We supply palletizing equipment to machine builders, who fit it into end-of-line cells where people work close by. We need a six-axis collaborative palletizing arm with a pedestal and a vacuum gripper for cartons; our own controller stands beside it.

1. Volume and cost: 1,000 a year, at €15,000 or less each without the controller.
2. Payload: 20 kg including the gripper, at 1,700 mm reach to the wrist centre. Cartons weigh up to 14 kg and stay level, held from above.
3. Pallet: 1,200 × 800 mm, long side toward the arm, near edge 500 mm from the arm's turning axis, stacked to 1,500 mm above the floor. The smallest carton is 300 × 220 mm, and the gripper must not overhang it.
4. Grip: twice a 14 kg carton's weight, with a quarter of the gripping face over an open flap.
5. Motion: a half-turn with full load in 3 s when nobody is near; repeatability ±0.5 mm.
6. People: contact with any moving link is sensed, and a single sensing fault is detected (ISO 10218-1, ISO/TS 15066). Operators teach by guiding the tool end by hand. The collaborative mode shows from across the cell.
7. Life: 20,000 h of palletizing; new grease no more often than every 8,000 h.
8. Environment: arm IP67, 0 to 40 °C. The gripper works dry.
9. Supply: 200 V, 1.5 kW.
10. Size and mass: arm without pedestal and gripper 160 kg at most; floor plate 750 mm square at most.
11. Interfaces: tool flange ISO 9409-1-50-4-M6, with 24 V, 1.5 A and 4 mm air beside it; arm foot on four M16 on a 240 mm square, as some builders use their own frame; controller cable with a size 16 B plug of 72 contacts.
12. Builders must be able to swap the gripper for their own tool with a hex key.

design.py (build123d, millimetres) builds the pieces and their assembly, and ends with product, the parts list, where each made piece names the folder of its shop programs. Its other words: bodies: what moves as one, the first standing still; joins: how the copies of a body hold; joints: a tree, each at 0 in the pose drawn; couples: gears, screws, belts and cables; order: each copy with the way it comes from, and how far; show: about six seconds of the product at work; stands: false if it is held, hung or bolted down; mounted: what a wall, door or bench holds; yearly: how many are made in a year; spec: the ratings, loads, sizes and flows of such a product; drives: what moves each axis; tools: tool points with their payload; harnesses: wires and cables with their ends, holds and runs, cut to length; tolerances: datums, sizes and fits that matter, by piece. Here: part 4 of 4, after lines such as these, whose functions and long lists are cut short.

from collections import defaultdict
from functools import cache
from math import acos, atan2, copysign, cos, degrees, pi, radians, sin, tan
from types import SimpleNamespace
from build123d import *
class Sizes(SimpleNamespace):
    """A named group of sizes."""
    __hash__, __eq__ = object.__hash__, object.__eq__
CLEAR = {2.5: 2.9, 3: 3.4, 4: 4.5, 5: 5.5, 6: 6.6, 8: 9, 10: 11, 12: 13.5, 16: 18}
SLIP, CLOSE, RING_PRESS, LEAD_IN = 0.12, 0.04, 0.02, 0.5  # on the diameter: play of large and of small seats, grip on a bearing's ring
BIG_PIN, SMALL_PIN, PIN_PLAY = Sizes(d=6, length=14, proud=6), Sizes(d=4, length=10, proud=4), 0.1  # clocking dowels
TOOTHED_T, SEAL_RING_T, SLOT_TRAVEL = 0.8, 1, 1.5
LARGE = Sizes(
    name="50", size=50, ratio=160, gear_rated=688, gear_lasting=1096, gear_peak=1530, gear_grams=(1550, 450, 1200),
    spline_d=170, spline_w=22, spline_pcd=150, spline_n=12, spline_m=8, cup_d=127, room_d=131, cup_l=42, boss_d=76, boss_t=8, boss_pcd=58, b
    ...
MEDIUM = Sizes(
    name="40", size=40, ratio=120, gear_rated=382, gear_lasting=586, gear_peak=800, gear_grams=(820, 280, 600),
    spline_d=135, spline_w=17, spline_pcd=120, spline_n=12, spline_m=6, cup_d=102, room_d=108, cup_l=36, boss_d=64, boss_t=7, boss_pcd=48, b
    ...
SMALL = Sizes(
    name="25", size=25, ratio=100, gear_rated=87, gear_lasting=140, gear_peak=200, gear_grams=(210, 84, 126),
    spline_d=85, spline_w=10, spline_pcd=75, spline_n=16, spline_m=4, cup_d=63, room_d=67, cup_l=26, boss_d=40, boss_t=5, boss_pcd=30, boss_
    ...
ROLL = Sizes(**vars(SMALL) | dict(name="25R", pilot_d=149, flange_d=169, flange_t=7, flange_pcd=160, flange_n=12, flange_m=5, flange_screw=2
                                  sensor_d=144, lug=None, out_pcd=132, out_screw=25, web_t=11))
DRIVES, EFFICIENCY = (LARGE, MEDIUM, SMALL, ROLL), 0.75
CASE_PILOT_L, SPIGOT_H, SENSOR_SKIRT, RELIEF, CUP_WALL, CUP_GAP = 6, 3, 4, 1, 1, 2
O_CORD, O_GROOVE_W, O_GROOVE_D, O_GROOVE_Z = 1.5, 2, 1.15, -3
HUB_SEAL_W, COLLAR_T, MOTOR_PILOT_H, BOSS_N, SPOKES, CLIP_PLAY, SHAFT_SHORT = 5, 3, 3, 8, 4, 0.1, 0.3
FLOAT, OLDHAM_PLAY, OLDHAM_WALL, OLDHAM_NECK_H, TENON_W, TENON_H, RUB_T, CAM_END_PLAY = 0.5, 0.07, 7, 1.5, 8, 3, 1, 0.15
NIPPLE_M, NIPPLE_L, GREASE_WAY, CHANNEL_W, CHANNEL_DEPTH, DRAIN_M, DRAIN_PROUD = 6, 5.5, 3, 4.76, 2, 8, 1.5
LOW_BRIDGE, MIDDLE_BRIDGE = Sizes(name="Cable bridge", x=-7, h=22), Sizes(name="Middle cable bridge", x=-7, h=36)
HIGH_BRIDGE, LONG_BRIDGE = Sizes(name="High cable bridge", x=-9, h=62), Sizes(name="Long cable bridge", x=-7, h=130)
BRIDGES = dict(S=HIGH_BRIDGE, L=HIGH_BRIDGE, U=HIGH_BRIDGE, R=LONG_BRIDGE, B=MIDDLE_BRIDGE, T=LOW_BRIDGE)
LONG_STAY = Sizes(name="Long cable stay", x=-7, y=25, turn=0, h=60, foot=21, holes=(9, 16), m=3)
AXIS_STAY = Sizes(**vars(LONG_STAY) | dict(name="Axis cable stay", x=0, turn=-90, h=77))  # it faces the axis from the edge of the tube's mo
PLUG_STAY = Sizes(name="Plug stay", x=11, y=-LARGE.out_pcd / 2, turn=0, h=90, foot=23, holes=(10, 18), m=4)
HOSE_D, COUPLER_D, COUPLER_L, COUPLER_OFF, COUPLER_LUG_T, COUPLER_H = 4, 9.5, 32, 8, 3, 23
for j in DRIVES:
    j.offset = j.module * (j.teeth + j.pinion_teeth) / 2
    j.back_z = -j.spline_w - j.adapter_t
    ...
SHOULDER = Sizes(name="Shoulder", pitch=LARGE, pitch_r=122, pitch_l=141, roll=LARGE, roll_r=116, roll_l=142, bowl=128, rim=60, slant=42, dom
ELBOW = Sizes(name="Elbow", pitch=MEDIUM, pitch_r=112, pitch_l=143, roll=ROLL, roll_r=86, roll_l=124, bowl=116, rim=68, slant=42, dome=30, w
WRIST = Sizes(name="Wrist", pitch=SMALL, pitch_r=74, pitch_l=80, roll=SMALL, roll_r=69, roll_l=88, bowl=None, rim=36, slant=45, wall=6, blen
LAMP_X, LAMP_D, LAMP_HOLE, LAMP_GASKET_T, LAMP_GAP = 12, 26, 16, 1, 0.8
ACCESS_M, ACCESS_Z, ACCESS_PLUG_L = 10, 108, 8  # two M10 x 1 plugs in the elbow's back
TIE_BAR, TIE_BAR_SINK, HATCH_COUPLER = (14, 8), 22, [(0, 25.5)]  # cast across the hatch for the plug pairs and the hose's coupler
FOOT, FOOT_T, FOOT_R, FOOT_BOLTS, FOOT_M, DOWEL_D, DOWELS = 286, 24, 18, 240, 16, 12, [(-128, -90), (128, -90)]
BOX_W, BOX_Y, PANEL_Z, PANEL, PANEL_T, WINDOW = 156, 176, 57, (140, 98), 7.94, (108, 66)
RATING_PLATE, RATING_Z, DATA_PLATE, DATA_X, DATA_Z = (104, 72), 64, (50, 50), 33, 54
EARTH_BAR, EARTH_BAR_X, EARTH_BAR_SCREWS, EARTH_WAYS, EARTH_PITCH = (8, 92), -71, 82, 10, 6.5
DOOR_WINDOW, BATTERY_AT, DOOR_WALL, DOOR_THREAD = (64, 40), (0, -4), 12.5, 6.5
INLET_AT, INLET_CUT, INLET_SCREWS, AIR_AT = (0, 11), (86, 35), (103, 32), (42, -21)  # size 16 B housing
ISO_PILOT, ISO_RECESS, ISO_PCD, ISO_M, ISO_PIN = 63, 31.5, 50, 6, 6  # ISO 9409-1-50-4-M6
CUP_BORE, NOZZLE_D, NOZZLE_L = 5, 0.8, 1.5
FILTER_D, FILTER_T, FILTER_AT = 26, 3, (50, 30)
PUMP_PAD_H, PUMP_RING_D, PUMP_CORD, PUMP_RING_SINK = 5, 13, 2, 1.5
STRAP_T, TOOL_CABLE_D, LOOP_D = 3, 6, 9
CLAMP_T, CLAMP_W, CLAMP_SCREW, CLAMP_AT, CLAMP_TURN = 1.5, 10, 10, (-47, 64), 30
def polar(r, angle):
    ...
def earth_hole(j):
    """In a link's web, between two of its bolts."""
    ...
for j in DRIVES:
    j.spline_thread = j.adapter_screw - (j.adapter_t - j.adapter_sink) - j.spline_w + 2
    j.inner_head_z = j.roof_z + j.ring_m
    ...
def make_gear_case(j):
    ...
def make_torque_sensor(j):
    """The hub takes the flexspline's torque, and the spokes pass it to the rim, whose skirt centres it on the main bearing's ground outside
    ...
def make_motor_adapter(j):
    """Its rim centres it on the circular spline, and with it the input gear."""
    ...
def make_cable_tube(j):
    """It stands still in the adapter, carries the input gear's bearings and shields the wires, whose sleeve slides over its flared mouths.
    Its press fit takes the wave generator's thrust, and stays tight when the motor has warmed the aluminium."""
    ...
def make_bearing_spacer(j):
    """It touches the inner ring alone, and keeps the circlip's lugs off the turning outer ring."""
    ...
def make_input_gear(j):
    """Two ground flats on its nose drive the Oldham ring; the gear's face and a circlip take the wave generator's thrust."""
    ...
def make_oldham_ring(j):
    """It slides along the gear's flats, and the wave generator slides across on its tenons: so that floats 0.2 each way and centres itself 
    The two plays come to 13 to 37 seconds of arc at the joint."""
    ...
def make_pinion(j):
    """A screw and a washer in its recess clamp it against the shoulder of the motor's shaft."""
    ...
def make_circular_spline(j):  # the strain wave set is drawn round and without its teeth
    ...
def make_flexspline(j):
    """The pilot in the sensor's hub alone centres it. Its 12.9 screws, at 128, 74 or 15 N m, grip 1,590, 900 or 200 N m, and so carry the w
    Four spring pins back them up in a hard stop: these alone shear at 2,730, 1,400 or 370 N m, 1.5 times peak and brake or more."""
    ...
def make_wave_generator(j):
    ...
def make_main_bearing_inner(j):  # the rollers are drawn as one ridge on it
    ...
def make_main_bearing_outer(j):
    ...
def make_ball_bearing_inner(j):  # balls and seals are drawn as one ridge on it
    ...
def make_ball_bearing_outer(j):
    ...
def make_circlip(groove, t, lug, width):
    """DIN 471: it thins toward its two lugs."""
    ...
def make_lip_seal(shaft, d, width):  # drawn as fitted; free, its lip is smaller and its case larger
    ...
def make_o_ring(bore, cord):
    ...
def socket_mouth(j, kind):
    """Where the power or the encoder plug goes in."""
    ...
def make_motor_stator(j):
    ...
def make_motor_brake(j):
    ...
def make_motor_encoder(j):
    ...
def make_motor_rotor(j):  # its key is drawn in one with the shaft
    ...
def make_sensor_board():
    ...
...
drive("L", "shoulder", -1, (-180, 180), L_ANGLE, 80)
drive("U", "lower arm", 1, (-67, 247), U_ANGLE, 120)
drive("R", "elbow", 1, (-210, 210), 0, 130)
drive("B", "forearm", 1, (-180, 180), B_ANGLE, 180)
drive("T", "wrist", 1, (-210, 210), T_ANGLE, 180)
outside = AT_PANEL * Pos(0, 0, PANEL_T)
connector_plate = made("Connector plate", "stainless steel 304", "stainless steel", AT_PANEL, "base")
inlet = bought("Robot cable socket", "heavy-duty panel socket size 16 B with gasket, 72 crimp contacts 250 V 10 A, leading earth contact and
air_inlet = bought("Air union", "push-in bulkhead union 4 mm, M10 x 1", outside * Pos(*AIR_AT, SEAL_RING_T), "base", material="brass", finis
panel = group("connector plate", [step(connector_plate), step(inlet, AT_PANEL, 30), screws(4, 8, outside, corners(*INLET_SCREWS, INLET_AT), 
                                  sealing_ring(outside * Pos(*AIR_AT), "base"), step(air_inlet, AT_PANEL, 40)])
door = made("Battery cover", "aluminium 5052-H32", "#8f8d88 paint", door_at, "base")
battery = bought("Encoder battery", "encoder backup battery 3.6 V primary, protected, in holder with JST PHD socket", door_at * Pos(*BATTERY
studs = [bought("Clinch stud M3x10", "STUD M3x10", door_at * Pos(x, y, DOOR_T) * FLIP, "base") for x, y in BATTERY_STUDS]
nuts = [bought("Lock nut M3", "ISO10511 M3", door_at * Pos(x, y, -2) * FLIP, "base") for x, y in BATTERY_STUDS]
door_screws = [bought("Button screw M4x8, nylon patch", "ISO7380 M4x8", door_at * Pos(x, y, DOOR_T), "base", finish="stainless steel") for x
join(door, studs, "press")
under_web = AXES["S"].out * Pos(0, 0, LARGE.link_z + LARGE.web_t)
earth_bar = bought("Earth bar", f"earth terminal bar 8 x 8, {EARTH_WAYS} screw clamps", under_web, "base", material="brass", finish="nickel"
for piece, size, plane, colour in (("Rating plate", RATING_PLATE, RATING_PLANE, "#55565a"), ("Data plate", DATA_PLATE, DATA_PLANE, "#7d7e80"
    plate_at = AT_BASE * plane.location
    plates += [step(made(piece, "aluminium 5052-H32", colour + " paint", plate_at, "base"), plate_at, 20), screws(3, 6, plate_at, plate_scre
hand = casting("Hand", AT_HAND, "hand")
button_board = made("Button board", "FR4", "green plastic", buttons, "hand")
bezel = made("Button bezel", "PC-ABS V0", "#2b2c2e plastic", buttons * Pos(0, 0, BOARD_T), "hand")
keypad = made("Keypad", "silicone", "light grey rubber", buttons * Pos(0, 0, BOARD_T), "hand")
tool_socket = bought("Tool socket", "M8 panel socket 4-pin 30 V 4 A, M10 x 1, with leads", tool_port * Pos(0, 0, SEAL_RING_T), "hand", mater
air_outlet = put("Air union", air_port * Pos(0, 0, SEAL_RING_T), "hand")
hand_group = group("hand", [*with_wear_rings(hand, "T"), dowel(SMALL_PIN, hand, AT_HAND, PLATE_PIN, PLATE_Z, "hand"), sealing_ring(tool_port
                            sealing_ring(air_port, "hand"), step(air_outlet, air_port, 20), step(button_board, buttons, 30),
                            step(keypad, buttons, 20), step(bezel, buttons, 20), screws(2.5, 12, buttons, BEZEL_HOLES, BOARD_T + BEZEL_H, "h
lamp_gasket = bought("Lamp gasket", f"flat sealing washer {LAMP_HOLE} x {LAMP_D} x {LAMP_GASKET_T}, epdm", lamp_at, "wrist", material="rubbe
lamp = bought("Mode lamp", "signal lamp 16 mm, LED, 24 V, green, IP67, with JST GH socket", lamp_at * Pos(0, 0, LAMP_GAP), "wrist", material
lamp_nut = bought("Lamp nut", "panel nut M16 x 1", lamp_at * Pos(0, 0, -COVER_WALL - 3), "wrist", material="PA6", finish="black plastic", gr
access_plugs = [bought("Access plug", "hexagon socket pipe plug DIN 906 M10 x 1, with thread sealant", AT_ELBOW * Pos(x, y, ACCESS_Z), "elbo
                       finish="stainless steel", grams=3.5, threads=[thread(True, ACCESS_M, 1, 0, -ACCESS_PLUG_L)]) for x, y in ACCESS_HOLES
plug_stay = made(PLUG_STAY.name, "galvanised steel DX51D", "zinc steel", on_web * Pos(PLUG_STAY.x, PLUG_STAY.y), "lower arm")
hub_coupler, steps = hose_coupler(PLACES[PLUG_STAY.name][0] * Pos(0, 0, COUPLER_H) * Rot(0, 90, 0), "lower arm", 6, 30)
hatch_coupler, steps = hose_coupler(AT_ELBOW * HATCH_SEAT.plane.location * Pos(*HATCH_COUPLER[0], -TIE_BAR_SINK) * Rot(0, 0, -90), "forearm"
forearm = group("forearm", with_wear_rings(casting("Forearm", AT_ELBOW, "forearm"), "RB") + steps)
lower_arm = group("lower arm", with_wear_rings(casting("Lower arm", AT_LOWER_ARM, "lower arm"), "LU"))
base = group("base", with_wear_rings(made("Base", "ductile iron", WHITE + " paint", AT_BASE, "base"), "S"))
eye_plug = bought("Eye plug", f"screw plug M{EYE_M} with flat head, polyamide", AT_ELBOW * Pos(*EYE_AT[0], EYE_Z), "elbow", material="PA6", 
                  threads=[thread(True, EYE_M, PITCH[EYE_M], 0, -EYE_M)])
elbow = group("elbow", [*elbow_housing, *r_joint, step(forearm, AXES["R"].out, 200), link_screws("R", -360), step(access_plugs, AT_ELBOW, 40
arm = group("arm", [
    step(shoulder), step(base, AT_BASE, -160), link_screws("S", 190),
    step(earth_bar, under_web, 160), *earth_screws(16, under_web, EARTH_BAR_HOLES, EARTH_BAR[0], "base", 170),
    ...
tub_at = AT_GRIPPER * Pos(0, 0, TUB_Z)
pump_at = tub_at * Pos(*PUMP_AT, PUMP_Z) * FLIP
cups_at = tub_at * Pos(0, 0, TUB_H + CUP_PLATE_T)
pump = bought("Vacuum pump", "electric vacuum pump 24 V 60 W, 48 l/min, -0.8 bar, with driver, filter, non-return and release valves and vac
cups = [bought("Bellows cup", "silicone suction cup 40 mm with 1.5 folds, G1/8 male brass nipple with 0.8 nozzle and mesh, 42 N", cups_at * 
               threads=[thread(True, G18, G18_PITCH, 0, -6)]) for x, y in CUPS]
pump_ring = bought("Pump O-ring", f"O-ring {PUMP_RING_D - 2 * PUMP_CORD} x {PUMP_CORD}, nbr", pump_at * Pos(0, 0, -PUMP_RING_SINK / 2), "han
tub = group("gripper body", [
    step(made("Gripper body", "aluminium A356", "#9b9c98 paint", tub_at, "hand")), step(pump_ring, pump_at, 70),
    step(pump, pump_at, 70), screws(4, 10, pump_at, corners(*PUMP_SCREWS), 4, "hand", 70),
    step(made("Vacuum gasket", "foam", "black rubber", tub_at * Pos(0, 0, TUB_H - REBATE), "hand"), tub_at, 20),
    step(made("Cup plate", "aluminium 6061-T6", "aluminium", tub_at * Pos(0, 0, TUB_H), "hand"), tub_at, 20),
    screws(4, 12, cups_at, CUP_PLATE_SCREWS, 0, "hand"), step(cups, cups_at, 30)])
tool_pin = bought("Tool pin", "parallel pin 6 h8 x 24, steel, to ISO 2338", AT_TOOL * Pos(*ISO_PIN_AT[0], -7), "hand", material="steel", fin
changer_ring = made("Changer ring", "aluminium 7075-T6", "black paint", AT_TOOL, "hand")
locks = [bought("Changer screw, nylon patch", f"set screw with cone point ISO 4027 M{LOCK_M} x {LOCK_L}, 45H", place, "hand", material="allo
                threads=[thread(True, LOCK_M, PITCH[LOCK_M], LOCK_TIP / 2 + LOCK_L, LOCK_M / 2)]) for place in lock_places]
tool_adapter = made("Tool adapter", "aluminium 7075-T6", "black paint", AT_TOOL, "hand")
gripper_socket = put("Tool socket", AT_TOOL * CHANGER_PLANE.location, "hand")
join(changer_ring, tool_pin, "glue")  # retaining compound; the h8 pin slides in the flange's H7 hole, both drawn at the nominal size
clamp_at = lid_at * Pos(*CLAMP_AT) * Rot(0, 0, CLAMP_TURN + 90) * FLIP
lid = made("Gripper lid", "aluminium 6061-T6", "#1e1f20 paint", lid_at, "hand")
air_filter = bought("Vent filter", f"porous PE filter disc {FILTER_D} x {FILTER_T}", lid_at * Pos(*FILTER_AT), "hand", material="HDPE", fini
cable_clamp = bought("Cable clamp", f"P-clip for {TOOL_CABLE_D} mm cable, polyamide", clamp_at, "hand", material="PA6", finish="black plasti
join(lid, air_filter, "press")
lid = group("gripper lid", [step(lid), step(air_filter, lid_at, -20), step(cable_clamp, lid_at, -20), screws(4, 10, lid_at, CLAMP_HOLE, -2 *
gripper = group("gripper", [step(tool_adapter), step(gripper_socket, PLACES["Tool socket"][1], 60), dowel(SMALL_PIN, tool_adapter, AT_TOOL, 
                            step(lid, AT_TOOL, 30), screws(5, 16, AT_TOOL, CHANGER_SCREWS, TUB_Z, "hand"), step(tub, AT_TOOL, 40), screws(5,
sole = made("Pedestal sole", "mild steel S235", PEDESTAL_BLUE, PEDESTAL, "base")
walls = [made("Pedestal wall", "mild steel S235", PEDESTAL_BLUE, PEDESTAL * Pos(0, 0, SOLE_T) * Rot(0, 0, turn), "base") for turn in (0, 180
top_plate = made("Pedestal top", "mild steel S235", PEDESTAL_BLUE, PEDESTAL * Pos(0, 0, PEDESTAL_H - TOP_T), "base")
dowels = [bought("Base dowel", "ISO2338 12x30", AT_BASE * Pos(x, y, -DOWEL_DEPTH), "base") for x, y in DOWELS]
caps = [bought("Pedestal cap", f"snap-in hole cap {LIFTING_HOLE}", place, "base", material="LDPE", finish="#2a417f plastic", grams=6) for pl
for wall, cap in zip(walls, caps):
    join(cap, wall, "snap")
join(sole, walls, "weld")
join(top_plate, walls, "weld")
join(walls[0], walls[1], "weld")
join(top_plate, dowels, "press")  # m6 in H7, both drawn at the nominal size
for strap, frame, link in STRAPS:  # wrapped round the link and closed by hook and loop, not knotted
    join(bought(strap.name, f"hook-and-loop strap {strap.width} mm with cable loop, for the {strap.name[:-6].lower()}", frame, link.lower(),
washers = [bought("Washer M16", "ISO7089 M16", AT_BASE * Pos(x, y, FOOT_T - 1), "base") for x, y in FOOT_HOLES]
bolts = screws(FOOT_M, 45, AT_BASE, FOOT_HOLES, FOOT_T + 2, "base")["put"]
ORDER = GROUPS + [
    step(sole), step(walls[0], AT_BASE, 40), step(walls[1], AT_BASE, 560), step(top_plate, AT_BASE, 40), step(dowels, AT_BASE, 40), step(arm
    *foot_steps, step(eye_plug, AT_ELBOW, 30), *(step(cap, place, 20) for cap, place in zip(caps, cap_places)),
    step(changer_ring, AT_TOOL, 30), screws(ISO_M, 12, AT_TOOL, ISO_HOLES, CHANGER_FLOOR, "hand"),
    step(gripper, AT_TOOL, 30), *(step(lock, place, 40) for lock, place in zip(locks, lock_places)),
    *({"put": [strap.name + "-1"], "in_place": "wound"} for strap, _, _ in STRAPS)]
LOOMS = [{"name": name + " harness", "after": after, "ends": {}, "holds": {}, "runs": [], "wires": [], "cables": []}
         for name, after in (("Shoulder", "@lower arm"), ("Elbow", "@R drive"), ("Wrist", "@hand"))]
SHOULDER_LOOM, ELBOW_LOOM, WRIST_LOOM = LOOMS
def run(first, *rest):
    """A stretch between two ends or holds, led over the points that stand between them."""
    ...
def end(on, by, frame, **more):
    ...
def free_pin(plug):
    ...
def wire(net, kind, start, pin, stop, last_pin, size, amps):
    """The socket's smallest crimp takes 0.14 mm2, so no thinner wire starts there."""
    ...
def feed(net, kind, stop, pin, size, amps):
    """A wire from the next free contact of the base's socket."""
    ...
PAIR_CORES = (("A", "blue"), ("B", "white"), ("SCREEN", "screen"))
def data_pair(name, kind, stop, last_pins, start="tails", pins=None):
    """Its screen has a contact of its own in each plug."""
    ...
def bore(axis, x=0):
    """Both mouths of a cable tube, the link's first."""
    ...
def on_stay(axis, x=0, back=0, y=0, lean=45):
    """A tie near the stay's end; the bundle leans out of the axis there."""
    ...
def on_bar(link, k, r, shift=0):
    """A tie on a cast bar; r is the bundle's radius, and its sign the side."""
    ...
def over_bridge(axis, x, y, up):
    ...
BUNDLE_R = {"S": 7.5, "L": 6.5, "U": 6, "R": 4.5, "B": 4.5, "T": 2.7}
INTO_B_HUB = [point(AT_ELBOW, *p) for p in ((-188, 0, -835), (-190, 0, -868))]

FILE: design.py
# Each motor, each encoder, the sensors' bus, the keys with the lamp, the tool socket and the earth wire part at a plug pair of their own, tied on the stay or the bar.
# Only plugs for the same job are alike. The largest is 12.8 over its corners where the tube is 15, and 16.8 where it is 23.
PLUGS = {"bus": "CLIK-Mate 5", "hand": "CLIK-Mate 2x5", "tool": "Micro-Fit 2x2", "earth": "Powerpole 1"}
PLUGS |= {f"{axis} {kind}": plug for axis, a in AXES.items() for kind, plug in (("power", a.j.plug[0]), ("encoder", "CLIK-Mate 2x4"))}
PARTINGS = [  # each plug pair: its place, and the free lengths toward the base and toward the hand
    Sizes(name="hub", on=plug_stay, seat=PLACES[PLUG_STAY.name][0] * Plane.ZX.location, axis="L", after="@elbow",
          ties=[on_bar("Lower arm", k, -5.2) for k in (0, 1)], middle=point(AT_LOWER_ARM, -302, 100, 410),
          onward=[point(AT_LOWER_ARM, -292, 25, 745), point(AT_LOWER_ARM, -302, 4, 795), "U bridge"],
          plugs={"U power": (86, 7.5, 100, 110), "R power": (75, 5.5, 100, 112), "B power": (65, 5.5, 100, 110), "T power": (55, 5.5, 95, 110), "earth": (44, 4.5, 90, 105),
                 "U encoder": (86, -7.5, 105, 124), "R encoder": (76, -7.5, 105, 122), "B encoder": (66, -7.5, 100, 120), "T encoder": (56, -7.5, 100, 121),
                 "bus": (46, -8.5, 95, 122), "hand": (36, -8.5, 95, 127), "tool": (26, -7, 95, 124)}),
    Sizes(name="hatch", on="Forearm-1", seat=AT_ELBOW * HATCH_SEAT.plane.offset(-TIE_BAR_SINK).location * Plane.YZ.location, axis="R", after="@hand",
          ties=[on_bar("Forearm", 0, 4.2), on_bar("Forearm", 1, -4.2)], middle=point(AT_ELBOW, -108, 0, -615),
          onward=[*INTO_B_HUB, "B bridge"],
          plugs={"B encoder": (-26, 4.5, 80, 142), "T encoder": (-15, 4.5, 75, 140), "bus": (-4, 5.5, 90, 140), "hand": (7, 6, 75, 144),
                 "B power": (-17, -13.5, 55, 126), "T power": (-6, -13.5, 55, 125), "earth": (6, -12.5, 51, 123), "tool": (17, -12, 60, 128)})]
for p, inner, outer in zip(PARTINGS, LOOMS, LOOMS[1:]):
    near, far = p.name + " bar", p.onward[-1][0] + " bar"
    outer["holds"] |= dict(zip((near, far), p.ties))
    outer["runs"] += [{"via": run(near, p.middle, far), "cover": "braid"}, {"via": run(far, *p.onward), "cover": "braid"}]
    for kind, (u, v, inward, outward) in p.plugs.items():
        face, socket, mate = p.seat * Pos(u, v) * Rot(0, 0, 90), f"{p.name} {kind} socket", f"{p.name} {kind} plug"
        inner["ends"][socket] = end(p.on, PLUGS[kind], face, mates=f"{outer['name']}.{mate}", after=p.after, keyed="labelled with the axis")
        outer["ends"][mate] = end(p.on, PLUGS[kind], face * FLIP, mates=f"{inner['name']}.{socket}", after=p.after, keyed="labelled with the axis")
        inner["runs"].append([p.axis + " bridge", inward, socket])
        outer["runs"].append([mate, outward, near])

contacts = outside * Pos(*INLET_AT, -12) * FLIP
socket_pins = {str(k + 1): point(contacts, 3 * (k % 12 - 5.5), 3 * (k // 12 - 2.5), 0) for k in range(72)}
socket_pins |= {f"FG{k + 1}": point(contacts, 5 * (k - 3), 12, 0) for k in range(7)} | {"PE": point(contacts, 24, 0, 0)}
clamps = under_web * Plane((EARTH_BAR_X + EARTH_BAR[0] / 2, 0, EARTH_BAR[0] / 2), x_dir=(0, 1, 0), z_dir=(1, 0, 0)).location
SHOULDER_LOOM["ends"] |= {"socket": end(inlet, "lead", contacts, pins=socket_pins, mm2=[0.14, 2.5]), "tails": {"by": "splice", "at": point(contacts, 0, 0, 39), "along": [0, 1, 0]},
                          "battery": end(battery, "JST PHD 12", PLACES["Encoder battery"][0] * Pos(0, 0, 19)),
                          "earth": end(earth_bar, "ferrule", clamps, pins={str(k + 1): point(clamps, y, 0, 0) for k, y in enumerate(EARTH_CLAMPS)})}
SHOULDER_LOOM["holds"]["base"] = {"at": point(AT_BASE, 0, 75, 56), "along": [0, 1, 0]}
SHOULDER_LOOM["runs"] += [{"via": run("socket", "tails"), "cover": "sleeve"}, {"via": run("tails", "base"), "cover": "sleeve"}, run("earth", point(AT_BASE, 15, 25, 115), point(AT_BASE, 12, 35, 70), "base"),
                          {"via": run("battery", *(point(AT_BASE, *p) for p in ((85, -25, 50), (55, -45, 35), (35, -10, 30), (25, 40, 45))), "base"), "cover": "braid"},
                          {"via": run("base", point(AT_BASE, 0, 12, 64), "S bridge"), "cover": "sleeve"}]

tool_pair = AT_HAND * Rot(0, 0, 45) * Pos(0, -45, 88) * Plane.YZ.location
WRIST_LOOM["ends"] |= {"lamp": end(lamp, "JST GH 2", PLACES["Mode lamp"][0] * Pos(0, 0, -16) * FLIP), "keys": {"board": button_board, "ref": "J1"},
                       "tool": end(hand, "Micro-Fit 2x2", tool_pair, mates="Tool lead.tool plug")}
# T is too short for a screened pair to twist in, and has no motor wires: the bus's jacket and screen end at the stay, and its two cores go on, twisted together.
WRIST_LOOM["ends"]["jacket"] = {"by": "strip", "body": "wrist", "at": point(AT_WRIST, 42, 0, -20), "along": way(AT_WRIST, 0, 0, 1)}
WRIST_LOOM["runs"] += [run("B stay", point(AT_WRIST, 36, 0, -7), "jacket"), run("B stay", point(AT_WRIST, 45, -2, 25), point(AT_WRIST, LAMP_X, 0, 80), "lamp"),
                       run("T bridge", point(AT_HAND, 18, 3, 92), "keys"), run("T bridge", point(AT_HAND, 20, 4, 92), point(AT_HAND, 42, -10, 90), "tool")]

BEYOND_STAY = {"U": [point(AT_ELBOW, -5, 4, 0)], "B": [point(AT_WRIST, 42, 0, 4)]}
ROUND_STAY = {"R": [point(AT_ELBOW, 0, 0, -40), point(AT_ELBOW, -9, 0, -14), "U stay"], "T": [point(AT_WRIST, 8, 0, -40), point(AT_WRIST, 30, 0, -35), "jacket"]}
for loom, axes, stay in zip(LOOMS, ("SL", "UR", "BT"), "LUB"):
    # U and B are tied on their axes, 247 and 193 from the bridge; no screened pair then twists more than 1,100 degrees a metre. Ties are closed at mid-range.
    loom["holds"][stay + " stay"] = on_stay(stay) if stay == "L" else on_stay(stay, y=-BUNDLE_R[stay], lean=0)
    for axis in axes:
        a, j = AXES[axis], AXES[axis].j
        loom["holds"][axis + " bridge"] = {"tie": a.bridge, "at": over_bridge(axis, BRIDGES[axis].x + BUNDLE_R[axis], 0, -6), "along": way(a.out, 0, 0, 1)}
        loom["ends"][axis + " sensor"] = {"board": a.board, "ref": "J1"}
        # In each joint the wires lie loose and greased in a braid.
        loom["runs"] += [{"via": run(axis + " bridge", *bore(axis), *ROUND_STAY.get(axis, [stay + " stay"])), "cover": "braid"}, run(axis + " bridge", over_bridge(axis, 14, -9, 8), axis + " sensor")]
        for kind, on, plug, rise in (("power", a.motor.stator, j.plug[0], 26), ("encoder", a.motor.encoder, "JST GH 7", 13)):
            at = a.motor.at * socket_mouth(j, kind).location
            loom["ends"][f"{axis} {kind}"] = end(on, plug, at, keyed="labelled with the axis")
            loom["runs"].append(run(stay + " stay", *BEYOND_STAY.get(stay, [point(at, 3 - j.offset, 0, -j.motor / 3)]), point(at, -j.offset / 2, 0, rise), f"{axis} {kind}"))
        power, encoder = axis + " power", axis + " encoder"
        for pin, (net, colour) in enumerate((("U", "red"), ("V", "white"), ("W", "blue")), 1):
            feed(f"{axis}_{net}", power, power, pin, f"{j.wire} {colour} 600 V", j.amps)
        for pin, net in ((5, "BRAKE+"), (6, "BRAKE-")):
            feed(f"{axis}_{net}", power, power, pin, "AWG24 black", 0.4)
        for pin, net, colour in ((1, "5V", "red"), (2, "0V", "black")):
            feed(f"{axis}_{net}", encoder, encoder, pin, "AWG28 " + colour, 0.15)
        for pin, net, colour in ((3, "BAT+", "orange"), (4, "BAT-", "grey")):
            wire(net, encoder, "battery", free_pin("battery"), encoder, pin, "AWG28 " + colour, 0.001)
        data_pair(axis + "_DATA", encoder, encoder, (5, 6, 7))

# The socket's leading contact feeds the earth bar on the base, where the shoulder, its motors and the lower arm each have a clamp.
# One more wire goes on to crimp splices in elbow and wrist, which feed their housings, their motors and the forearm: 0.07 ohm at most, with the contacts.
BOND = "1.5 mm2 green-yellow"
for loom, c, stay, frame, splice in zip(LOOMS, (SHOULDER, ELBOW, WRIST), "LUB", (AT_SHOULDER, AT_ELBOW, AT_WRIST), (None, (30, 4, 0), (52, 0, -2))):
    name = c.name.lower()
    loom["ends"][name + " earth"] = {"on": c.earth, "by": "ring M4", "at": point(c.at_seat, *corner_earth(c)[0], 0), "out": way(c.at_seat, -1, 0, 0), "row": way(c.at_seat, 0, 0, 1)}
    if splice:
        loom["ends"][name + " splice"] = {"by": "splice", "body": name, "at": point(frame, *splice), "along": way(frame, 1, 0, 0)}
        loom["runs"].append(run(stay + " stay", name + " splice"))
    loom["runs"].append(run(name + " splice" if splice else stay + " stay", name + " earth"))
for loom, axis in ((SHOULDER_LOOM, "L"), (WRIST_LOOM, "B")):
    a, j = AXES[axis], AXES[axis].j
    loom["ends"][axis + " earth"] = {"on": a.earth, "by": "ring M4", "at": point(a.out, *earth_hole(j)[0], j.link_z + j.web_t), "out": way(a.out, 0, 0.8, 0.6), "row": way(a.out, 0, 0, 1)}
    loom["runs"].append(run(axis + " bridge", over_bridge(axis, 20, 20, 8), axis + " earth"))
wire("PE", None, "socket", "PE", "earth", free_pin("earth"), BOND, 0)
for stop in ("shoulder earth", "L earth", "elbow splice"):
    wire("PE", "earth", "earth", free_pin("earth"), stop, 1, BOND, 0)
for start, stop in (("elbow splice", "elbow earth"), ("elbow splice", "wrist splice"), ("wrist splice", "wrist earth"), ("wrist splice", "B earth")):
    wire("PE", "earth", start, 1, stop, 1, BOND, 0)
for axis, a in AXES.items():
    start, pin, size = ("earth", free_pin("earth"), LARGE.wire) if a.j is LARGE else (a.housing + " splice", 1, MEDIUM.wire)
    wire("PE", None, start, pin, axis + " power", 4, size + " green-yellow", 0)
for name, place in (ELBOW_LOOM["ends"] | ELBOW_LOOM["holds"]).items():  # its R side is tied and plugged before the forearm goes on, its U side later
    if name.endswith(" bar"):
        place["after"] = "@elbow"
    elif name.startswith("U "):
        place["after"] = "@U drive"

for pin, (net, colour) in enumerate((("+12V", "red"), ("GND", "black")), 1):
    feed(net, "bus", "S sensor", pin, "AWG28 " + colour, 0.3)
    for before, after in zip("SLURB", "LURBT"):
        wire(net, "bus", before + " sensor", pin + 5, after + " sensor", pin, "AWG28 " + colour, 0.25)
data_pair("BUS", "bus", "S sensor", (3, 4, 5))
for before, after in zip("SLUR", "LURB"):
    data_pair("BUS", "bus", after + " sensor", (3, 4, 5), before + " sensor", (8, 9, 10))
data_pair("BUS", "bus", "jacket", (1, 2, 3), "B sensor", (8, 9, 10))
for pin, (net, colour) in enumerate(PAIR_CORES[:2], 1):
    wire("BUS_" + net, "bus", "jacket", pin, "T sensor", pin + 2, "AWG30 " + colour, 0.05)
for pin, net in enumerate(("+24V", "KEY_MOVE", "KEY_TEACH", "KEY_TOOL", "GND"), 1):
    feed(net, "hand", "keys", pin, "AWG28 violet", 0.02)
TOOL_CORES = (("TOOL_24V", "brown", 1.5), ("TOOL_IN", "white", 0.1), ("TOOL_0V", "blue", 1.5), ("TOOL_OUT", "black", 0.1))
for pin, (net, colour, amps) in enumerate(TOOL_CORES, 1):
    feed(net, "tool", "tool", pin, "AWG24 " + colour, amps)
for pin, net in enumerate(("LAMP+", "LAMP-"), 1):
    feed(net, "hand", "lamp", pin, "AWG28 green", 0.02)

TOOL_LEAD = {
    "name": "Tool lead", "after": "@hand",
    "ends": {"tool socket": end(tool_socket, "lead", PLACES["Tool socket"][0] * Pos(0, 0, -8) * FLIP, pitch=1.6),
             "tool plug": end(hand, "Micro-Fit 2x2", tool_pair * FLIP, mates="Wrist harness.tool", fitted_in_place=True)},
    "runs": [run("tool socket", "tool plug")],
    "wires": [[net, f"tool socket.{pin}", f"tool plug.{pin}", f"AWG24 {colour} PTFE flex", amps] for pin, (net, colour, amps) in enumerate(TOOL_CORES, 1)]}


def hose(name, after, ends, holds, *runs):
    first, last = ends
    return {"name": name + " hose", "after": after, "ends": ends, "holds": holds, "runs": list(runs), "cables": [{"kind": "PU hose", "d": HOSE_D, "from": first, "to": last}]}


def coupler_mouth(k, side):
    return end((hub_coupler, hatch_coupler)[k], "fitting", PLACES["Hose coupler"][k] * Pos(COUPLER_OFF, side * COUPLER_L / 2, COUPLER_D / 2) * Rot(-90 * side, 0, 0))


# Each hose can turn in its push-in ends, which relieves its twist.
AIR_LINES = [
    hose("Shoulder", "@plug stay", {"air in": end(air_inlet, "fitting", PLACES["Air union"][0] * Pos(0, 0, -8) * FLIP), "hub in": coupler_mouth(0, 1)}, {"L tie": on_stay("L", -5, 16)},
         run("air in", point(AT_BASE, -20, 50, 45), point(AXES["S"].out, 10, 0, 120), *bore("S", 10), "L tie"),
         run("L tie", *bore("L", 10)[::-1], point(AXES["L"].out, 11, -15, 116), "hub in")),
    hose("Elbow", "@elbow", {"hub out": coupler_mouth(0, -1), "hatch in": coupler_mouth(1, 1)},
         {"hub tie": on_bar("Lower arm", 0, 2.3), "arm tie": on_bar("Lower arm", 1, 2.3), "U tie": on_stay("U", 8.3, 10, 2)},
         run("hub out", "hub tie"), run("hub tie", point(AT_LOWER_ARM, -286, 100, 410), "arm tie"),
         run("arm tie", point(AT_LOWER_ARM, -262, 15, 770), point(AXES["U"].out, 8, 0, 98), *bore("U", 8), "U tie"),
         run("U tie", point(AXES["R"].at, 0, 4, ROLL.back_z - 25), *bore("R", 4)[::-1], point(AXES["R"].out, 4, 0, 90), "hatch in")),
    hose("Wrist", "@hand", {"hatch out": coupler_mouth(1, -1), "air out": end(air_outlet, "fitting", PLACES["Air union"][1] * Pos(0, 0, -8) * FLIP)},
         {"hatch tie": on_bar("Forearm", 0, 2.3, 16), "forearm tie": on_bar("Forearm", 1, -2.3, 16), "B tie": on_stay("B", 8.3, 40, 2, 30)},
         run("hatch out", point(AT_ELBOW, 33, -14, -387), point(AT_ELBOW, 12, -10, -396), "hatch tie"), run("hatch tie", point(AT_ELBOW, -110, 12, -615), "forearm tie"),
         run("forearm tie", *(point(AXES["B"].out, *p) for p in ((7, -45, 108), (7, -26, 114), (6, -8, 106), (5, 0, 88))), bore("B", 4)[0], point(AXES["B"].at, 3.5, 3, SMALL.back_z), "B tie"),
         run("B tie", *bore("T", 4)[::-1], *(point(AT_HAND, *polar(r, a), 86) for r, a in ((12, 290), (36, 255), (44, 215), (40, 160), (36, 110))), "air out"))]

GRIPPER_CORES = (("GRIP_24V", "brown", 2.5), ("GRIP_A", "white", 0.1), ("GRIP_0V", "blue", 2.5), ("GRIP_B", "black", 0.1))
adapter_socket = PLACES["Tool socket"][1]
PUMP_LEAD = {
    "name": "Pump lead", "after": "@gripper lid",
    "ends": {"adapter": end(gripper_socket, "lead", adapter_socket * Pos(0, 0, -8) * FLIP, pitch=1.6),
             "pump": end(pump, "JST XH 4", pump_at * PUMP_SOCKET.location, fitted_in_place=True)},
    "runs": [run("adapter", point(AT_TOOL, 3, 0, 22), point(AT_TOOL, 0, 0, TUB_Z), point(tub_at, -40, 30, 25), point(tub_at, -15, 10, 25), "pump")],
    "wires": [[net, f"adapter.{pin}", f"pump.{pin}", f"AWG22 {colour} PTFE", amps] for pin, (net, colour, amps) in enumerate(GRIPPER_CORES, 1)]}


def through_loop(strap):
    """The cable slides in the forearm's two loops, so elbow and wrist share their slack: it serves either at its limits, not both at once.
    With this gripper on, the controller bars that corner of the ranges, which palletizing never nears; a clamp on the lid keeps all pull off the plug."""
    return [point(AT_ELBOW * strap_eye(strap).location, 0, 0, z) for z in (20, -20)]


arm_eye = AT_LOWER_ARM * strap_eye(ARM_STRAP).location
# The slack for the S and L axes hangs, clear of the floor, between the pedestal and a gland under the controller's cabinet
GRIPPER_CABLE = {
    "name": "Gripper cable",
    "ends": {"cabinet": {"by": "open", "at": [520, 640, 560], "out": [0, 0, -1]},
             "gripper": end(gripper_socket, "M8 4", adapter_socket * Pos(0, 0, 9) * Rot(0, 0, 90), exit=way(adapter_socket, *polar(1, 155), 0))},
    "holds": {ARM_STRAP.name: {"by": ARM_STRAP.name + "-1", "at": point(arm_eye, 0, 0, 0), "along": way(arm_eye, 0, 0, 1)},
              "clamp": {"by": cable_clamp, "at": point(clamp_at, 0, 0, TOOL_CABLE_D / 2 + CLAMP_T), "along": way(clamp_at, 0, 1, 0)}},
    "runs": [run("cabinet", [510, 630, 280], [430, 560, 100], [280, 440, 110], [225, 395, 280], [200, 370, 490],
                 [90, 315, 610], [-60, 290, 590], [-245, 240, 615], [-315, 215, 760], [-310, 170, 970], ARM_STRAP.name),
             run(ARM_STRAP.name, [-300, 70, 1490], [-380, -20, 1630], [-395, -130, 1730], [-315, -235, 1795], [-205, -255, 1800], [-120, -270, 1755], *through_loop(ELBOW_STRAP),
                 [-107, -560, 1550], *through_loop(WRIST_STRAP), [-130, -850, 1395], [-100, -965, 1370], [-55, -1030, 1310], [-10, -1045, 1220], [20, -1025, 1125], [25, -985, 1065], "clamp"),
             run("clamp", "gripper")],
    "cables": [{"kind": "4x0.5 black robot cable", "d": TOOL_CABLE_D, "from": "cabinet", "to": "gripper",
                "cores": [[net, str(pin), str(pin), colour, amps] for pin, (net, colour, amps) in enumerate(GRIPPER_CORES, 1)]}]}

HARNESSES = [*LOOMS, TOOL_LEAD, *AIR_LINES, PUMP_LEAD, GRIPPER_CABLE]


def seats(face, *fits):
    """A piece's seating face and its close diameters (d, z, band), which run true with the first."""
    return {"datums": [face, [fits[0][0] / 2, 0, fits[0][1]]],
            "features": [{"at": [0, 0, z], "d": d, "size": band, **({"position": RUN_OUT} if k else {})} for k, (d, z, band) in enumerate(fits)]}


# These fits centre the flexspline in the circular spline, and the input gear well within the Oldham ring's float.
RUN_OUT, TOLERANCES = 0.03, {}
for j in DRIVES:
    TOLERANCES[f"Gear case {j.name}"] = seats([j.spline_pcd / 2, 0, 0], (j.spline_d, -CASE_PILOT_L / 2, "H6"), (j.bearing[0], j.seat_z + 1, "js6"))
    TOLERANCES[f"Torque sensor {j.name}"] = seats([j.bearing[1] / 2 - 1, 0, j.rim_z], (j.bearing[1], j.rim_z - 1, "JS7"), (j.boss_d, j.cup_l - 1, "H7"))
    TOLERANCES[f"Motor adapter {j.size}"] = seats([-j.spline_pcd / 2, 0, -j.spline_w], (j.spline_d, 1 - j.spline_w, "H7"), (j.ball[0], j.floor_z - 3, "H7"))
    TOLERANCES[f"Cable tube {j.size}"] = seats([j.ball[0] / 2 + 1, 0, j.floor_z], (j.ball[0] + j.tube_press, j.floor_z - 3, "js6"), (j.ball[0], j.face_z, "h6"))
    TOLERANCES[f"Input gear {j.size}"] = seats([j.nose_d / 2 + 1, 0, j.face_z], (j.ball_seat, j.nose_z - 2, "H6"), (j.ball_seat, j.gear_z + 2, "H6"))


def copies(piece, shape):
    return [place * shape for place in PLACES[piece]]


if __name__ == "__main__":
    assembly = Compound(children=[
        *copies("Pedestal sole", make_pedestal_sole()),  # Pedestal sole
        *copies("Pedestal wall", make_pedestal_wall()),  # Pedestal wall
        *copies("Pedestal top", make_pedestal_top()),  # Pedestal top
        *copies("Base", make_base()),  # Base
        *copies("Lower arm", make_lower_arm()),  # Lower arm
        *copies("Forearm", make_forearm()),  # Forearm
        *copies("Hand", make_hand()),  # Hand

        *copies("Shoulder housing", make_corner_housing(SHOULDER)),  # Shoulder housing
        *copies("Elbow housing", make_corner_housing(ELBOW)),  # Elbow housing
        *copies("Wrist housing", make_corner_housing(WRIST)),  # Wrist housing
        *copies("Shoulder cover", make_cover(SHOULDER.seat)),  # Shoulder cover
        *copies("Shoulder gasket", make_gasket(SHOULDER.seat)),  # Shoulder gasket
        *copies("Elbow cover", make_cover(ELBOW.seat)),  # Elbow cover
        *copies("Elbow gasket", make_gasket(ELBOW.seat)),  # Elbow gasket
        *copies("Wrist cover", make_cover(WRIST.seat)),  # Wrist cover
        *copies("Wrist gasket", make_gasket(WRIST.seat)),  # Wrist gasket
        *copies("Lower hub cover", make_cover(L_SEAT)),  # Lower hub cover
        *copies("Lower hub gasket", make_gasket(L_SEAT)),  # Lower hub gasket
        *copies("Upper hub cover", make_cover(U_SEAT)),  # Upper hub cover
        *copies("Upper hub gasket", make_gasket(U_SEAT)),  # Upper hub gasket
        *copies("Forearm cover", make_cover(B_SEAT)),  # Forearm cover
        *copies("Forearm gasket", make_gasket(B_SEAT)),  # Forearm gasket
        *copies("Hatch cover", make_cover(HATCH_SEAT)),  # Hatch cover
        *copies("Hatch gasket", make_gasket(HATCH_SEAT)),  # Hatch gasket
        *copies("S ring", make_joint_ring(SHOULDER.roll_r, SHOULDER.roll)),  # S ring
        *copies("S joint seal", make_joint_seal(SHOULDER.roll_r)),  # S joint seal
        *copies("S wear ring", make_wear_ring(SHOULDER.roll_r)),  # S wear ring
        *copies("L ring", make_joint_ring(SHOULDER.pitch_r, SHOULDER.pitch)),  # L ring
        *copies("L joint seal", make_joint_seal(SHOULDER.pitch_r)),  # L joint seal
        *copies("L wear ring", make_wear_ring(SHOULDER.pitch_r)),  # L wear ring
        *copies("U ring", make_joint_ring(ELBOW.pitch_r, ELBOW.pitch)),  # U ring
        *copies("U joint seal", make_joint_seal(ELBOW.pitch_r)),  # U joint seal
        *copies("U wear ring", make_wear_ring(ELBOW.pitch_r)),  # U wear ring
        *copies("R ring", make_joint_ring(ELBOW.roll_r, ELBOW.roll)),  # R ring
        *copies("R joint seal", make_joint_seal(ELBOW.roll_r)),  # R joint seal
        *copies("R wear ring", make_wear_ring(ELBOW.roll_r)),  # R wear ring
        *copies("B ring", make_joint_ring(WRIST.pitch_r, WRIST.pitch)),  # B ring
        *copies("B joint seal", make_joint_seal(WRIST.pitch_r)),  # B joint seal
        *copies("B wear ring", make_wear_ring(WRIST.pitch_r)),  # B wear ring
        *copies("T ring", make_joint_ring(WRIST.roll_r, WRIST.roll)),  # T ring
        *copies("T joint seal", make_joint_seal(WRIST.roll_r)),  # T joint seal
        *copies("T wear ring", make_wear_ring(WRIST.roll_r)),  # T wear ring
        *copies("Gear case 50", make_gear_case(LARGE)),  # Gear case 50
        *copies("Torque sensor 50", make_torque_sensor(LARGE)),  # Torque sensor 50
        *copies("Motor adapter 50", make_motor_adapter(LARGE)),  # Motor adapter 50
        *copies("Cable tube 50", make_cable_tube(LARGE)),  # Cable tube 50
        *copies("Input gear 50", make_input_gear(LARGE)),  # Input gear 50
        *copies("Oldham ring 50", make_oldham_ring(LARGE)),  # Oldham ring 50
        *copies("Rub washer 50", make_washer(LARGE.rub_washer[0] + SLIP, LARGE.rub_washer[1], RUB_T)),  # Rub washer 50
        *copies("Bearing spacer 50", make_bearing_spacer(LARGE)),  # Bearing spacer 50
        *copies("Flexspline pin 50", make_spring_pin(LARGE.boss_pin)),  # Flexspline pin 50
        *copies("Pinion 50", make_pinion(LARGE)),  # Pinion 50
        *copies("Circular spline 50", make_circular_spline(LARGE)),  # Circular spline 50
        *copies("Flexspline 50", make_flexspline(LARGE)),  # Flexspline 50
        *copies("Wave generator 50", make_wave_generator(LARGE)),  # Wave generator 50
        *copies("Motor stator 50", make_motor_stator(LARGE)),  # Motor stator 50
        *copies("Motor rotor 50", make_motor_rotor(LARGE)),  # Motor rotor 50
        *copies("Motor brake 50", make_motor_brake(LARGE)),  # Motor brake 50
        *copies("Motor encoder 50", make_motor_encoder(LARGE)),  # Motor encoder 50
        *copies("Circlip 50", make_circlip(*LARGE.clip)),  # Circlip 50
        *copies("Wave generator circlip 50", make_circlip(*LARGE.cam_clip)),  # Wave generator circlip 50
        *copies("Main bearing inner ring 50", make_main_bearing_inner(LARGE)),  # Main bearing inner ring 50
        *copies("Main bearing outer ring 50", make_main_bearing_outer(LARGE)),  # Main bearing outer ring 50
        *copies("Input bearing inner ring 50", make_ball_bearing_inner(LARGE)),  # Input bearing inner ring 50
        *copies("Input bearing outer ring 50", make_ball_bearing_outer(LARGE)),  # Input bearing outer ring 50
        *copies("Strain gauge bridge 50", make_gauge_bridge(LARGE)),  # Strain gauge bridge 50
        *copies("Gauge cover 50", make_gauge_cover(LARGE)),  # Gauge cover 50
        *copies("O-ring 50", make_o_ring(LARGE.pilot_d - 2 * O_GROOVE_D, O_CORD)),  # O-ring 50
        *copies("Hub seal 50", make_lip_seal(LARGE.hub_d, LARGE.bearing[0], HUB_SEAL_W)),  # Hub seal 50
        *copies("Tube seal 50", make_lip_seal(LARGE.tube_d, *LARGE.tube_seal)),  # Tube seal 50
        *copies("Gear case 40", make_gear_case(MEDIUM)),  # Gear case 40
        *copies("Torque sensor 40", make_torque_sensor(MEDIUM)),  # Torque sensor 40
        *copies("Motor adapter 40", make_motor_adapter(MEDIUM)),  # Motor adapter 40
        *copies("Cable tube 40", make_cable_tube(MEDIUM)),  # Cable tube 40
        *copies("Input gear 40", make_input_gear(MEDIUM)),  # Input gear 40
        *copies("Oldham ring 40", make_oldham_ring(MEDIUM)),  # Oldham ring 40
        *copies("Rub washer 40", make_washer(MEDIUM.rub_washer[0] + SLIP, MEDIUM.rub_washer[1], RUB_T)),  # Rub washer 40
        *copies("Bearing spacer 40", make_bearing_spacer(MEDIUM)),  # Bearing spacer 40
        *copies("Flexspline pin 40", make_spring_pin(MEDIUM.boss_pin)),  # Flexspline pin 40
        *copies("Pinion 40", make_pinion(MEDIUM)),  # Pinion 40
        *copies("Circular spline 40", make_circular_spline(MEDIUM)),  # Circular spline 40
        *copies("Flexspline 40", make_flexspline(MEDIUM)),  # Flexspline 40
        *copies("Wave generator 40", make_wave_generator(MEDIUM)),  # Wave generator 40
        *copies("Motor stator 40", make_motor_stator(MEDIUM)),  # Motor stator 40
        *copies("Motor rotor 40", make_motor_rotor(MEDIUM)),  # Motor rotor 40
        *copies("Motor brake 40", make_motor_brake(MEDIUM)),  # Motor brake 40
        *copies("Motor encoder 40", make_motor_encoder(MEDIUM)),  # Motor encoder 40
        *copies("Circlip 40", make_circlip(*MEDIUM.clip)),  # Circlip 40
        *copies("Wave generator circlip 40", make_circlip(*MEDIUM.cam_clip)),  # Wave generator circlip 40
        *copies("Main bearing inner ring 40", make_main_bearing_inner(MEDIUM)),  # Main bearing inner ring 40
        *copies("Main bearing outer ring 40", make_main_bearing_outer(MEDIUM)),  # Main bearing outer ring 40
        *copies("Input bearing inner ring 40", make_ball_bearing_inner(MEDIUM)),  # Input bearing inner ring 40
        *copies("Input bearing outer ring 40", make_ball_bearing_outer(MEDIUM)),  # Input bearing outer ring 40
        *copies("Strain gauge bridge 40", make_gauge_bridge(MEDIUM)),  # Strain gauge bridge 40
        *copies("Gauge cover 40", make_gauge_cover(MEDIUM)),  # Gauge cover 40
        *copies("O-ring 40", make_o_ring(MEDIUM.pilot_d - 2 * O_GROOVE_D, O_CORD)),  # O-ring 40
        *copies("Hub seal 40", make_lip_seal(MEDIUM.hub_d, MEDIUM.bearing[0], HUB_SEAL_W)),  # Hub seal 40
        *copies("Tube seal 40", make_lip_seal(MEDIUM.tube_d, *MEDIUM.tube_seal)),  # Tube seal 40
        *copies("Gear case 25", make_gear_case(SMALL)),  # Gear case 25
        *copies("Torque sensor 25", make_torque_sensor(SMALL)),  # Torque sensor 25
        *copies("Motor adapter 25", make_motor_adapter(SMALL)),  # Motor adapter 25
        *copies("Cable tube 25", make_cable_tube(SMALL)),  # Cable tube 25
        *copies("Input gear 25", make_input_gear(SMALL)),  # Input gear 25
        *copies("Oldham ring 25", make_oldham_ring(SMALL)),  # Oldham ring 25
        *copies("Rub washer 25", make_washer(SMALL.rub_washer[0] + SLIP, SMALL.rub_washer[1], RUB_T)),  # Rub washer 25
        *copies("Bearing spacer 25", make_bearing_spacer(SMALL)),  # Bearing spacer 25
        *copies("Flexspline pin 25", make_spring_pin(SMALL.boss_pin)),  # Flexspline pin 25
        *copies("Pinion 25", make_pinion(SMALL)),  # Pinion 25
        *copies("Circular spline 25", make_circular_spline(SMALL)),  # Circular spline 25
        *copies("Flexspline 25", make_flexspline(SMALL)),  # Flexspline 25
        *copies("Wave generator 25", make_wave_generator(SMALL)),  # Wave generator 25
        *copies("Motor stator 25", make_motor_stator(SMALL)),  # Motor stator 25
        *copies("Motor rotor 25", make_motor_rotor(SMALL)),  # Motor rotor 25
        *copies("Motor brake 25", make_motor_brake(SMALL)),  # Motor brake 25
        *copies("Motor encoder 25", make_motor_encoder(SMALL)),  # Motor encoder 25
        *copies("Circlip 25", make_circlip(*SMALL.clip)),  # Circlip 25
        *copies("Wave generator circlip 25", make_circlip(*SMALL.cam_clip)),  # Wave generator circlip 25
        *copies("Main bearing inner ring 25", make_main_bearing_inner(SMALL)),  # Main bearing inner ring 25
        *copies("Main bearing outer ring 25", make_main_bearing_outer(SMALL)),  # Main bearing outer ring 25
        *copies("Input bearing inner ring 25", make_ball_bearing_inner(SMALL)),  # Input bearing inner ring 25
        *copies("Input bearing outer ring 25", make_ball_bearing_outer(SMALL)),  # Input bearing outer ring 25
        *copies("Strain gauge bridge 25", make_gauge_bridge(SMALL)),  # Strain gauge bridge 25
        *copies("Gauge cover 25", make_gauge_cover(SMALL)),  # Gauge cover 25
        *copies("O-ring 25", make_o_ring(SMALL.pilot_d - 2 * O_GROOVE_D, O_CORD)),  # O-ring 25
        *copies("Hub seal 25", make_lip_seal(SMALL.hub_d, SMALL.bearing[0], HUB_SEAL_W)),  # Hub seal 25
        *copies("Tube seal 25", make_lip_seal(SMALL.tube_d, *SMALL.tube_seal)),  # Tube seal 25
        *copies("Gear case 25R", make_gear_case(ROLL)),  # Gear case 25R
        *copies("Torque sensor 25R", make_torque_sensor(ROLL)),  # Torque sensor 25R
        *copies("Sensor board", make_sensor_board()),  # Sensor board
        *copies("Standoff", make_standoff()),  # Standoff
        *copies("Cable bridge", make_cable_bridge(LOW_BRIDGE)),  # Cable bridge
        *copies("Middle cable bridge", make_cable_bridge(MIDDLE_BRIDGE)),  # Middle cable bridge
        *copies("High cable bridge", make_cable_bridge(HIGH_BRIDGE)),  # High cable bridge
        *copies("Long cable bridge", make_cable_bridge(LONG_BRIDGE)),  # Long cable bridge
        *copies("Connector plate", make_connector_plate()),  # Connector plate
        *copies("Connector gasket", make_window_gasket(WINDOW)),  # Connector gasket
        *copies("Battery cover", make_battery_cover()),  # Battery cover
        *copies("Battery gasket", make_window_gasket(DOOR_WINDOW)),  # Battery gasket
        *copies("Rating plate", make_rating_plate(RATING_PLATE)),  # Rating plate
        *copies("Data plate", make_rating_plate(DATA_PLATE)),  # Data plate
        *copies("Floor plate", make_floor_plate()),  # Floor plate
        *copies("Floor gasket", make_floor_gasket()),  # Floor gasket
        *copies("Tool flange", make_tool_flange()),  # Tool flange
        *copies("Button board", make_button_board()),  # Button board
        *copies("Button bezel", make_button_bezel()),  # Button bezel
        *copies("Keypad", make_keypad()),  # Keypad
        *copies("Changer ring", make_changer_ring()),  # Changer ring
        *copies("Changer screw, nylon patch", make_lock_screw()),  # Changer screw, nylon patch
        *copies("Tool adapter", make_tool_adapter()),  # Tool adapter
        *copies("Gripper lid", make_gripper_lid()),  # Gripper lid
        *copies("Gripper body", make_gripper_body()),  # Gripper body
        *copies("Vacuum gasket", make_vacuum_gasket()),  # Vacuum gasket
        *copies("Cup plate", make_cup_plate()),  # Cup plate
        *copies("Bellows cup", make_bellows_cup()),  # Bellows cup
        *copies("Vacuum pump", make_vacuum_pump()),  # Vacuum pump
        *copies("Lower arm strap", make_strap(ARM_STRAP)),  # Lower arm strap
        *copies("Elbow strap", make_strap(ELBOW_STRAP)),  # Elbow strap
        *copies("Forearm strap", make_strap(WRIST_STRAP)),  # Forearm strap
        *copies("Long cable stay", make_cable_stay(LONG_STAY)),  # Long cable stay
        *copies("Axis cable stay", make_cable_stay(AXIS_STAY)),  # Axis cable stay
        *copies("Plug stay", make_cable_stay(PLUG_STAY)),  # Plug stay
        *copies("Pump O-ring", make_o_ring(PUMP_RING_D - 2 * PUMP_CORD, PUMP_CORD)),  # Pump O-ring
        *copies("Robot cable socket", make_inlet_socket()),  # Robot cable socket
        *copies("Encoder battery", make_battery()),  # Encoder battery
        *copies("Air union", make_bulkhead(4, 10)),  # Air union
        *copies("Tool socket", make_bulkhead(6, 8)),  # Tool socket
        *copies("Mode lamp", make_lamp()),  # Mode lamp
        *copies("Lamp nut", make_panel_nut(LAMP_HOLE, 19, 3)),  # Lamp nut
        *copies("Tool pin", make_dowel(ISO_PIN, 24)),  # Tool pin
        *copies("Base dowel", make_dowel(DOWEL_D, 30)),  # Base dowel
        *copies("Dowel 6x14", make_dowel(BIG_PIN.d, BIG_PIN.length)),  # Dowel 6x14
        *copies("Dowel 4x10", make_dowel(SMALL_PIN.d, SMALL_PIN.length)),  # Dowel 4x10
        *copies("Earth bar", make_earth_bar()),  # Earth bar
        *copies("Access plug", make_pipe_plug(ACCESS_M)),  # Access plug
        *copies("Drain plug", make_pipe_plug(DRAIN_M)),  # Drain plug
        *copies("Grease nipple", make_grease_nipple()),  # Grease nipple
        *copies("Eye plug", make_eye_plug()),  # Eye plug
        *copies("Hose coupler", make_hose_coupler()),  # Hose coupler
        *copies("Clinch stud M3x10", make_washer(0, 3, 10)),  # Clinch stud M3x10
        *copies("Lock nut M3", make_lock_nut()),  # Lock nut M3
        *copies("Button screw M4x8, nylon patch", make_button_screw()),  # Button screw M4x8, nylon patch
        *copies("Pedestal cap", make_hole_cap()),  # Pedestal cap
        *copies("Cable clamp", make_cable_clamp()),  # Cable clamp
        *copies("Vent filter", make_washer(0, FILTER_D, FILTER_T)),  # Vent filter
        *copies("Lamp gasket", make_washer(LAMP_HOLE, LAMP_D, LAMP_GASKET_T)),  # Lamp gasket
        *copies("Sealing ring", make_washer(10.2, 13.5, SEAL_RING_T)),  # Sealing ring
        *copies("Shaft end washer M5", make_washer(CLEAR[5], *LARGE.end_washer)),  # Shaft end washer M5
        *copies("Shaft end washer M3", make_washer(3.2, *SMALL.end_washer)),  # Shaft end washer M3
        *copies("Toothed washer M4", make_washer(4.3, 8, TOOTHED_T)),  # Toothed washer M4
        *copies("Washer M16", make_washer(17, 30, 3)),  # Washer M16
        *copies("Screw M2.5x12, nylon patch", make_screw(2.5, 12)),  # Screw M2.5x12, nylon patch
        *copies("Screw M3x6, nylon patch", make_screw(3, 6)),  # Screw M3x6, nylon patch
        *copies("Screw M3x8, thread lock", make_screw(3, 8)),  # Screw M3x8, thread lock
        *copies("Screw M4x8, on lock washer", make_screw(4, 8)),  # Screw M4x8, on lock washer
        *copies("Screw M4x8, thread lock", make_screw(4, 8)),  # Screw M4x8, thread lock
        *copies("Screw M4x10, nylon patch", make_screw(4, 10)),  # Screw M4x10, nylon patch
        *copies("Screw M4x12, thread lock", make_screw(4, 12)),  # Screw M4x12, thread lock
        *copies("Screw M4x16, on lock washer", make_screw(4, 16)),  # Screw M4x16, on lock washer
        *copies("Screw M4x16, thread lock", make_screw(4, 16)),  # Screw M4x16, thread lock
        *copies("Screw M4x30, thread lock", make_screw(4, 30)),  # Screw M4x30, thread lock
        *copies("Screw M5x12, thread lock", make_screw(5, 12)),  # Screw M5x12, thread lock
        *copies("Screw M5x16, thread lock", make_screw(5, 16)),  # Screw M5x16, thread lock
        *copies("Screw M5x20, thread lock", make_screw(5, 20)),  # Screw M5x20, thread lock
        *copies("Screw M5x25, thread lock", make_screw(5, 25)),  # Screw M5x25, thread lock
        *copies("Screw M6x12, thread lock", make_screw(6, 12)),  # Screw M6x12, thread lock
        *copies("Screw M6x16, thread lock", make_screw(6, 16)),  # Screw M6x16, thread lock
        *copies("Screw M6x20, thread lock", make_screw(6, 20)),  # Screw M6x20, thread lock
        *copies("Screw M6x45, thread lock", make_screw(6, 45)),  # Screw M6x45, thread lock
        *copies("Screw M8x25, thread lock", make_screw(8, 25)),  # Screw M8x25, thread lock
        *copies("Screw M8x50, thread lock", make_screw(8, 50)),  # Screw M8x50, thread lock
        *copies("Screw M10x20, thread lock", make_screw(10, 20)),  # Screw M10x20, thread lock
        *copies("Screw M12x25, thread lock", make_screw(12, 25)),  # Screw M12x25, thread lock
        *copies("Screw M16x45, thread lock", make_screw(16, 45)),  # Screw M16x45, thread lock
    ])

product = {
    "name": "Six-axis collaborative palletizing robot arm with vacuum gripper",
    "yearly": 1000,
    "pieces": PIECES, "bodies": BODIES, "joins": JOINS, "joints": JOINTS, "couples": COUPLES, "drives": DRIVEN, "order": ORDER, "harnesses": HARNESSES,
    "tools": [{"on": flange, "at": point(AT_TOOL, 0, 0, 0), "payload_kg": 20}],  # the gripper counts toward it
    "tolerances": TOLERANCES,
    "stands": False, "mounted": [sole],  # by four M16 floor anchors, which belong to the site
    "show": [{"move": {"S": -50, "L": 10, "U": 12, "R": 0, "B": -2, "T": 100}, "seconds": 1.2},
             {"move": {"L": 28, "U": 10, "B": 18}, "seconds": 0.7},
             {"move": {"L": 2, "U": 20, "B": -18}, "seconds": 0.8},
             {"move": {"S": 10, "L": -4, "U": 26, "R": 25, "B": -18, "T": 0}, "seconds": 1.1},
             {"move": {"S": 70, "L": 18, "U": 26, "R": 0, "B": -8, "T": -112}, "seconds": 1.1},
             {"move": {"L": 48, "U": 22, "B": 26}, "seconds": 0.8},
             {"move": {"L": 10, "U": 12, "B": -2}, "seconds": 0.8},
             {"move": {"S": 0, "L": 0, "U": 0, "B": 0, "T": 0}, "seconds": 1.4}],
    # IP67 holds for the arm alone, as the gripper has an open exhaust
    "spec": {"grams": 249000, "volts": 200, "watts": 1500, "ip": 67, "celsius": [0, 40],
             "flows": [{"of": "air", "bar": -0.6, "in": point(cups_at, *CUPS[0], 4), "out": point(pump_at, 0, 0, 10), "bore": NOZZLE_D}]},
}
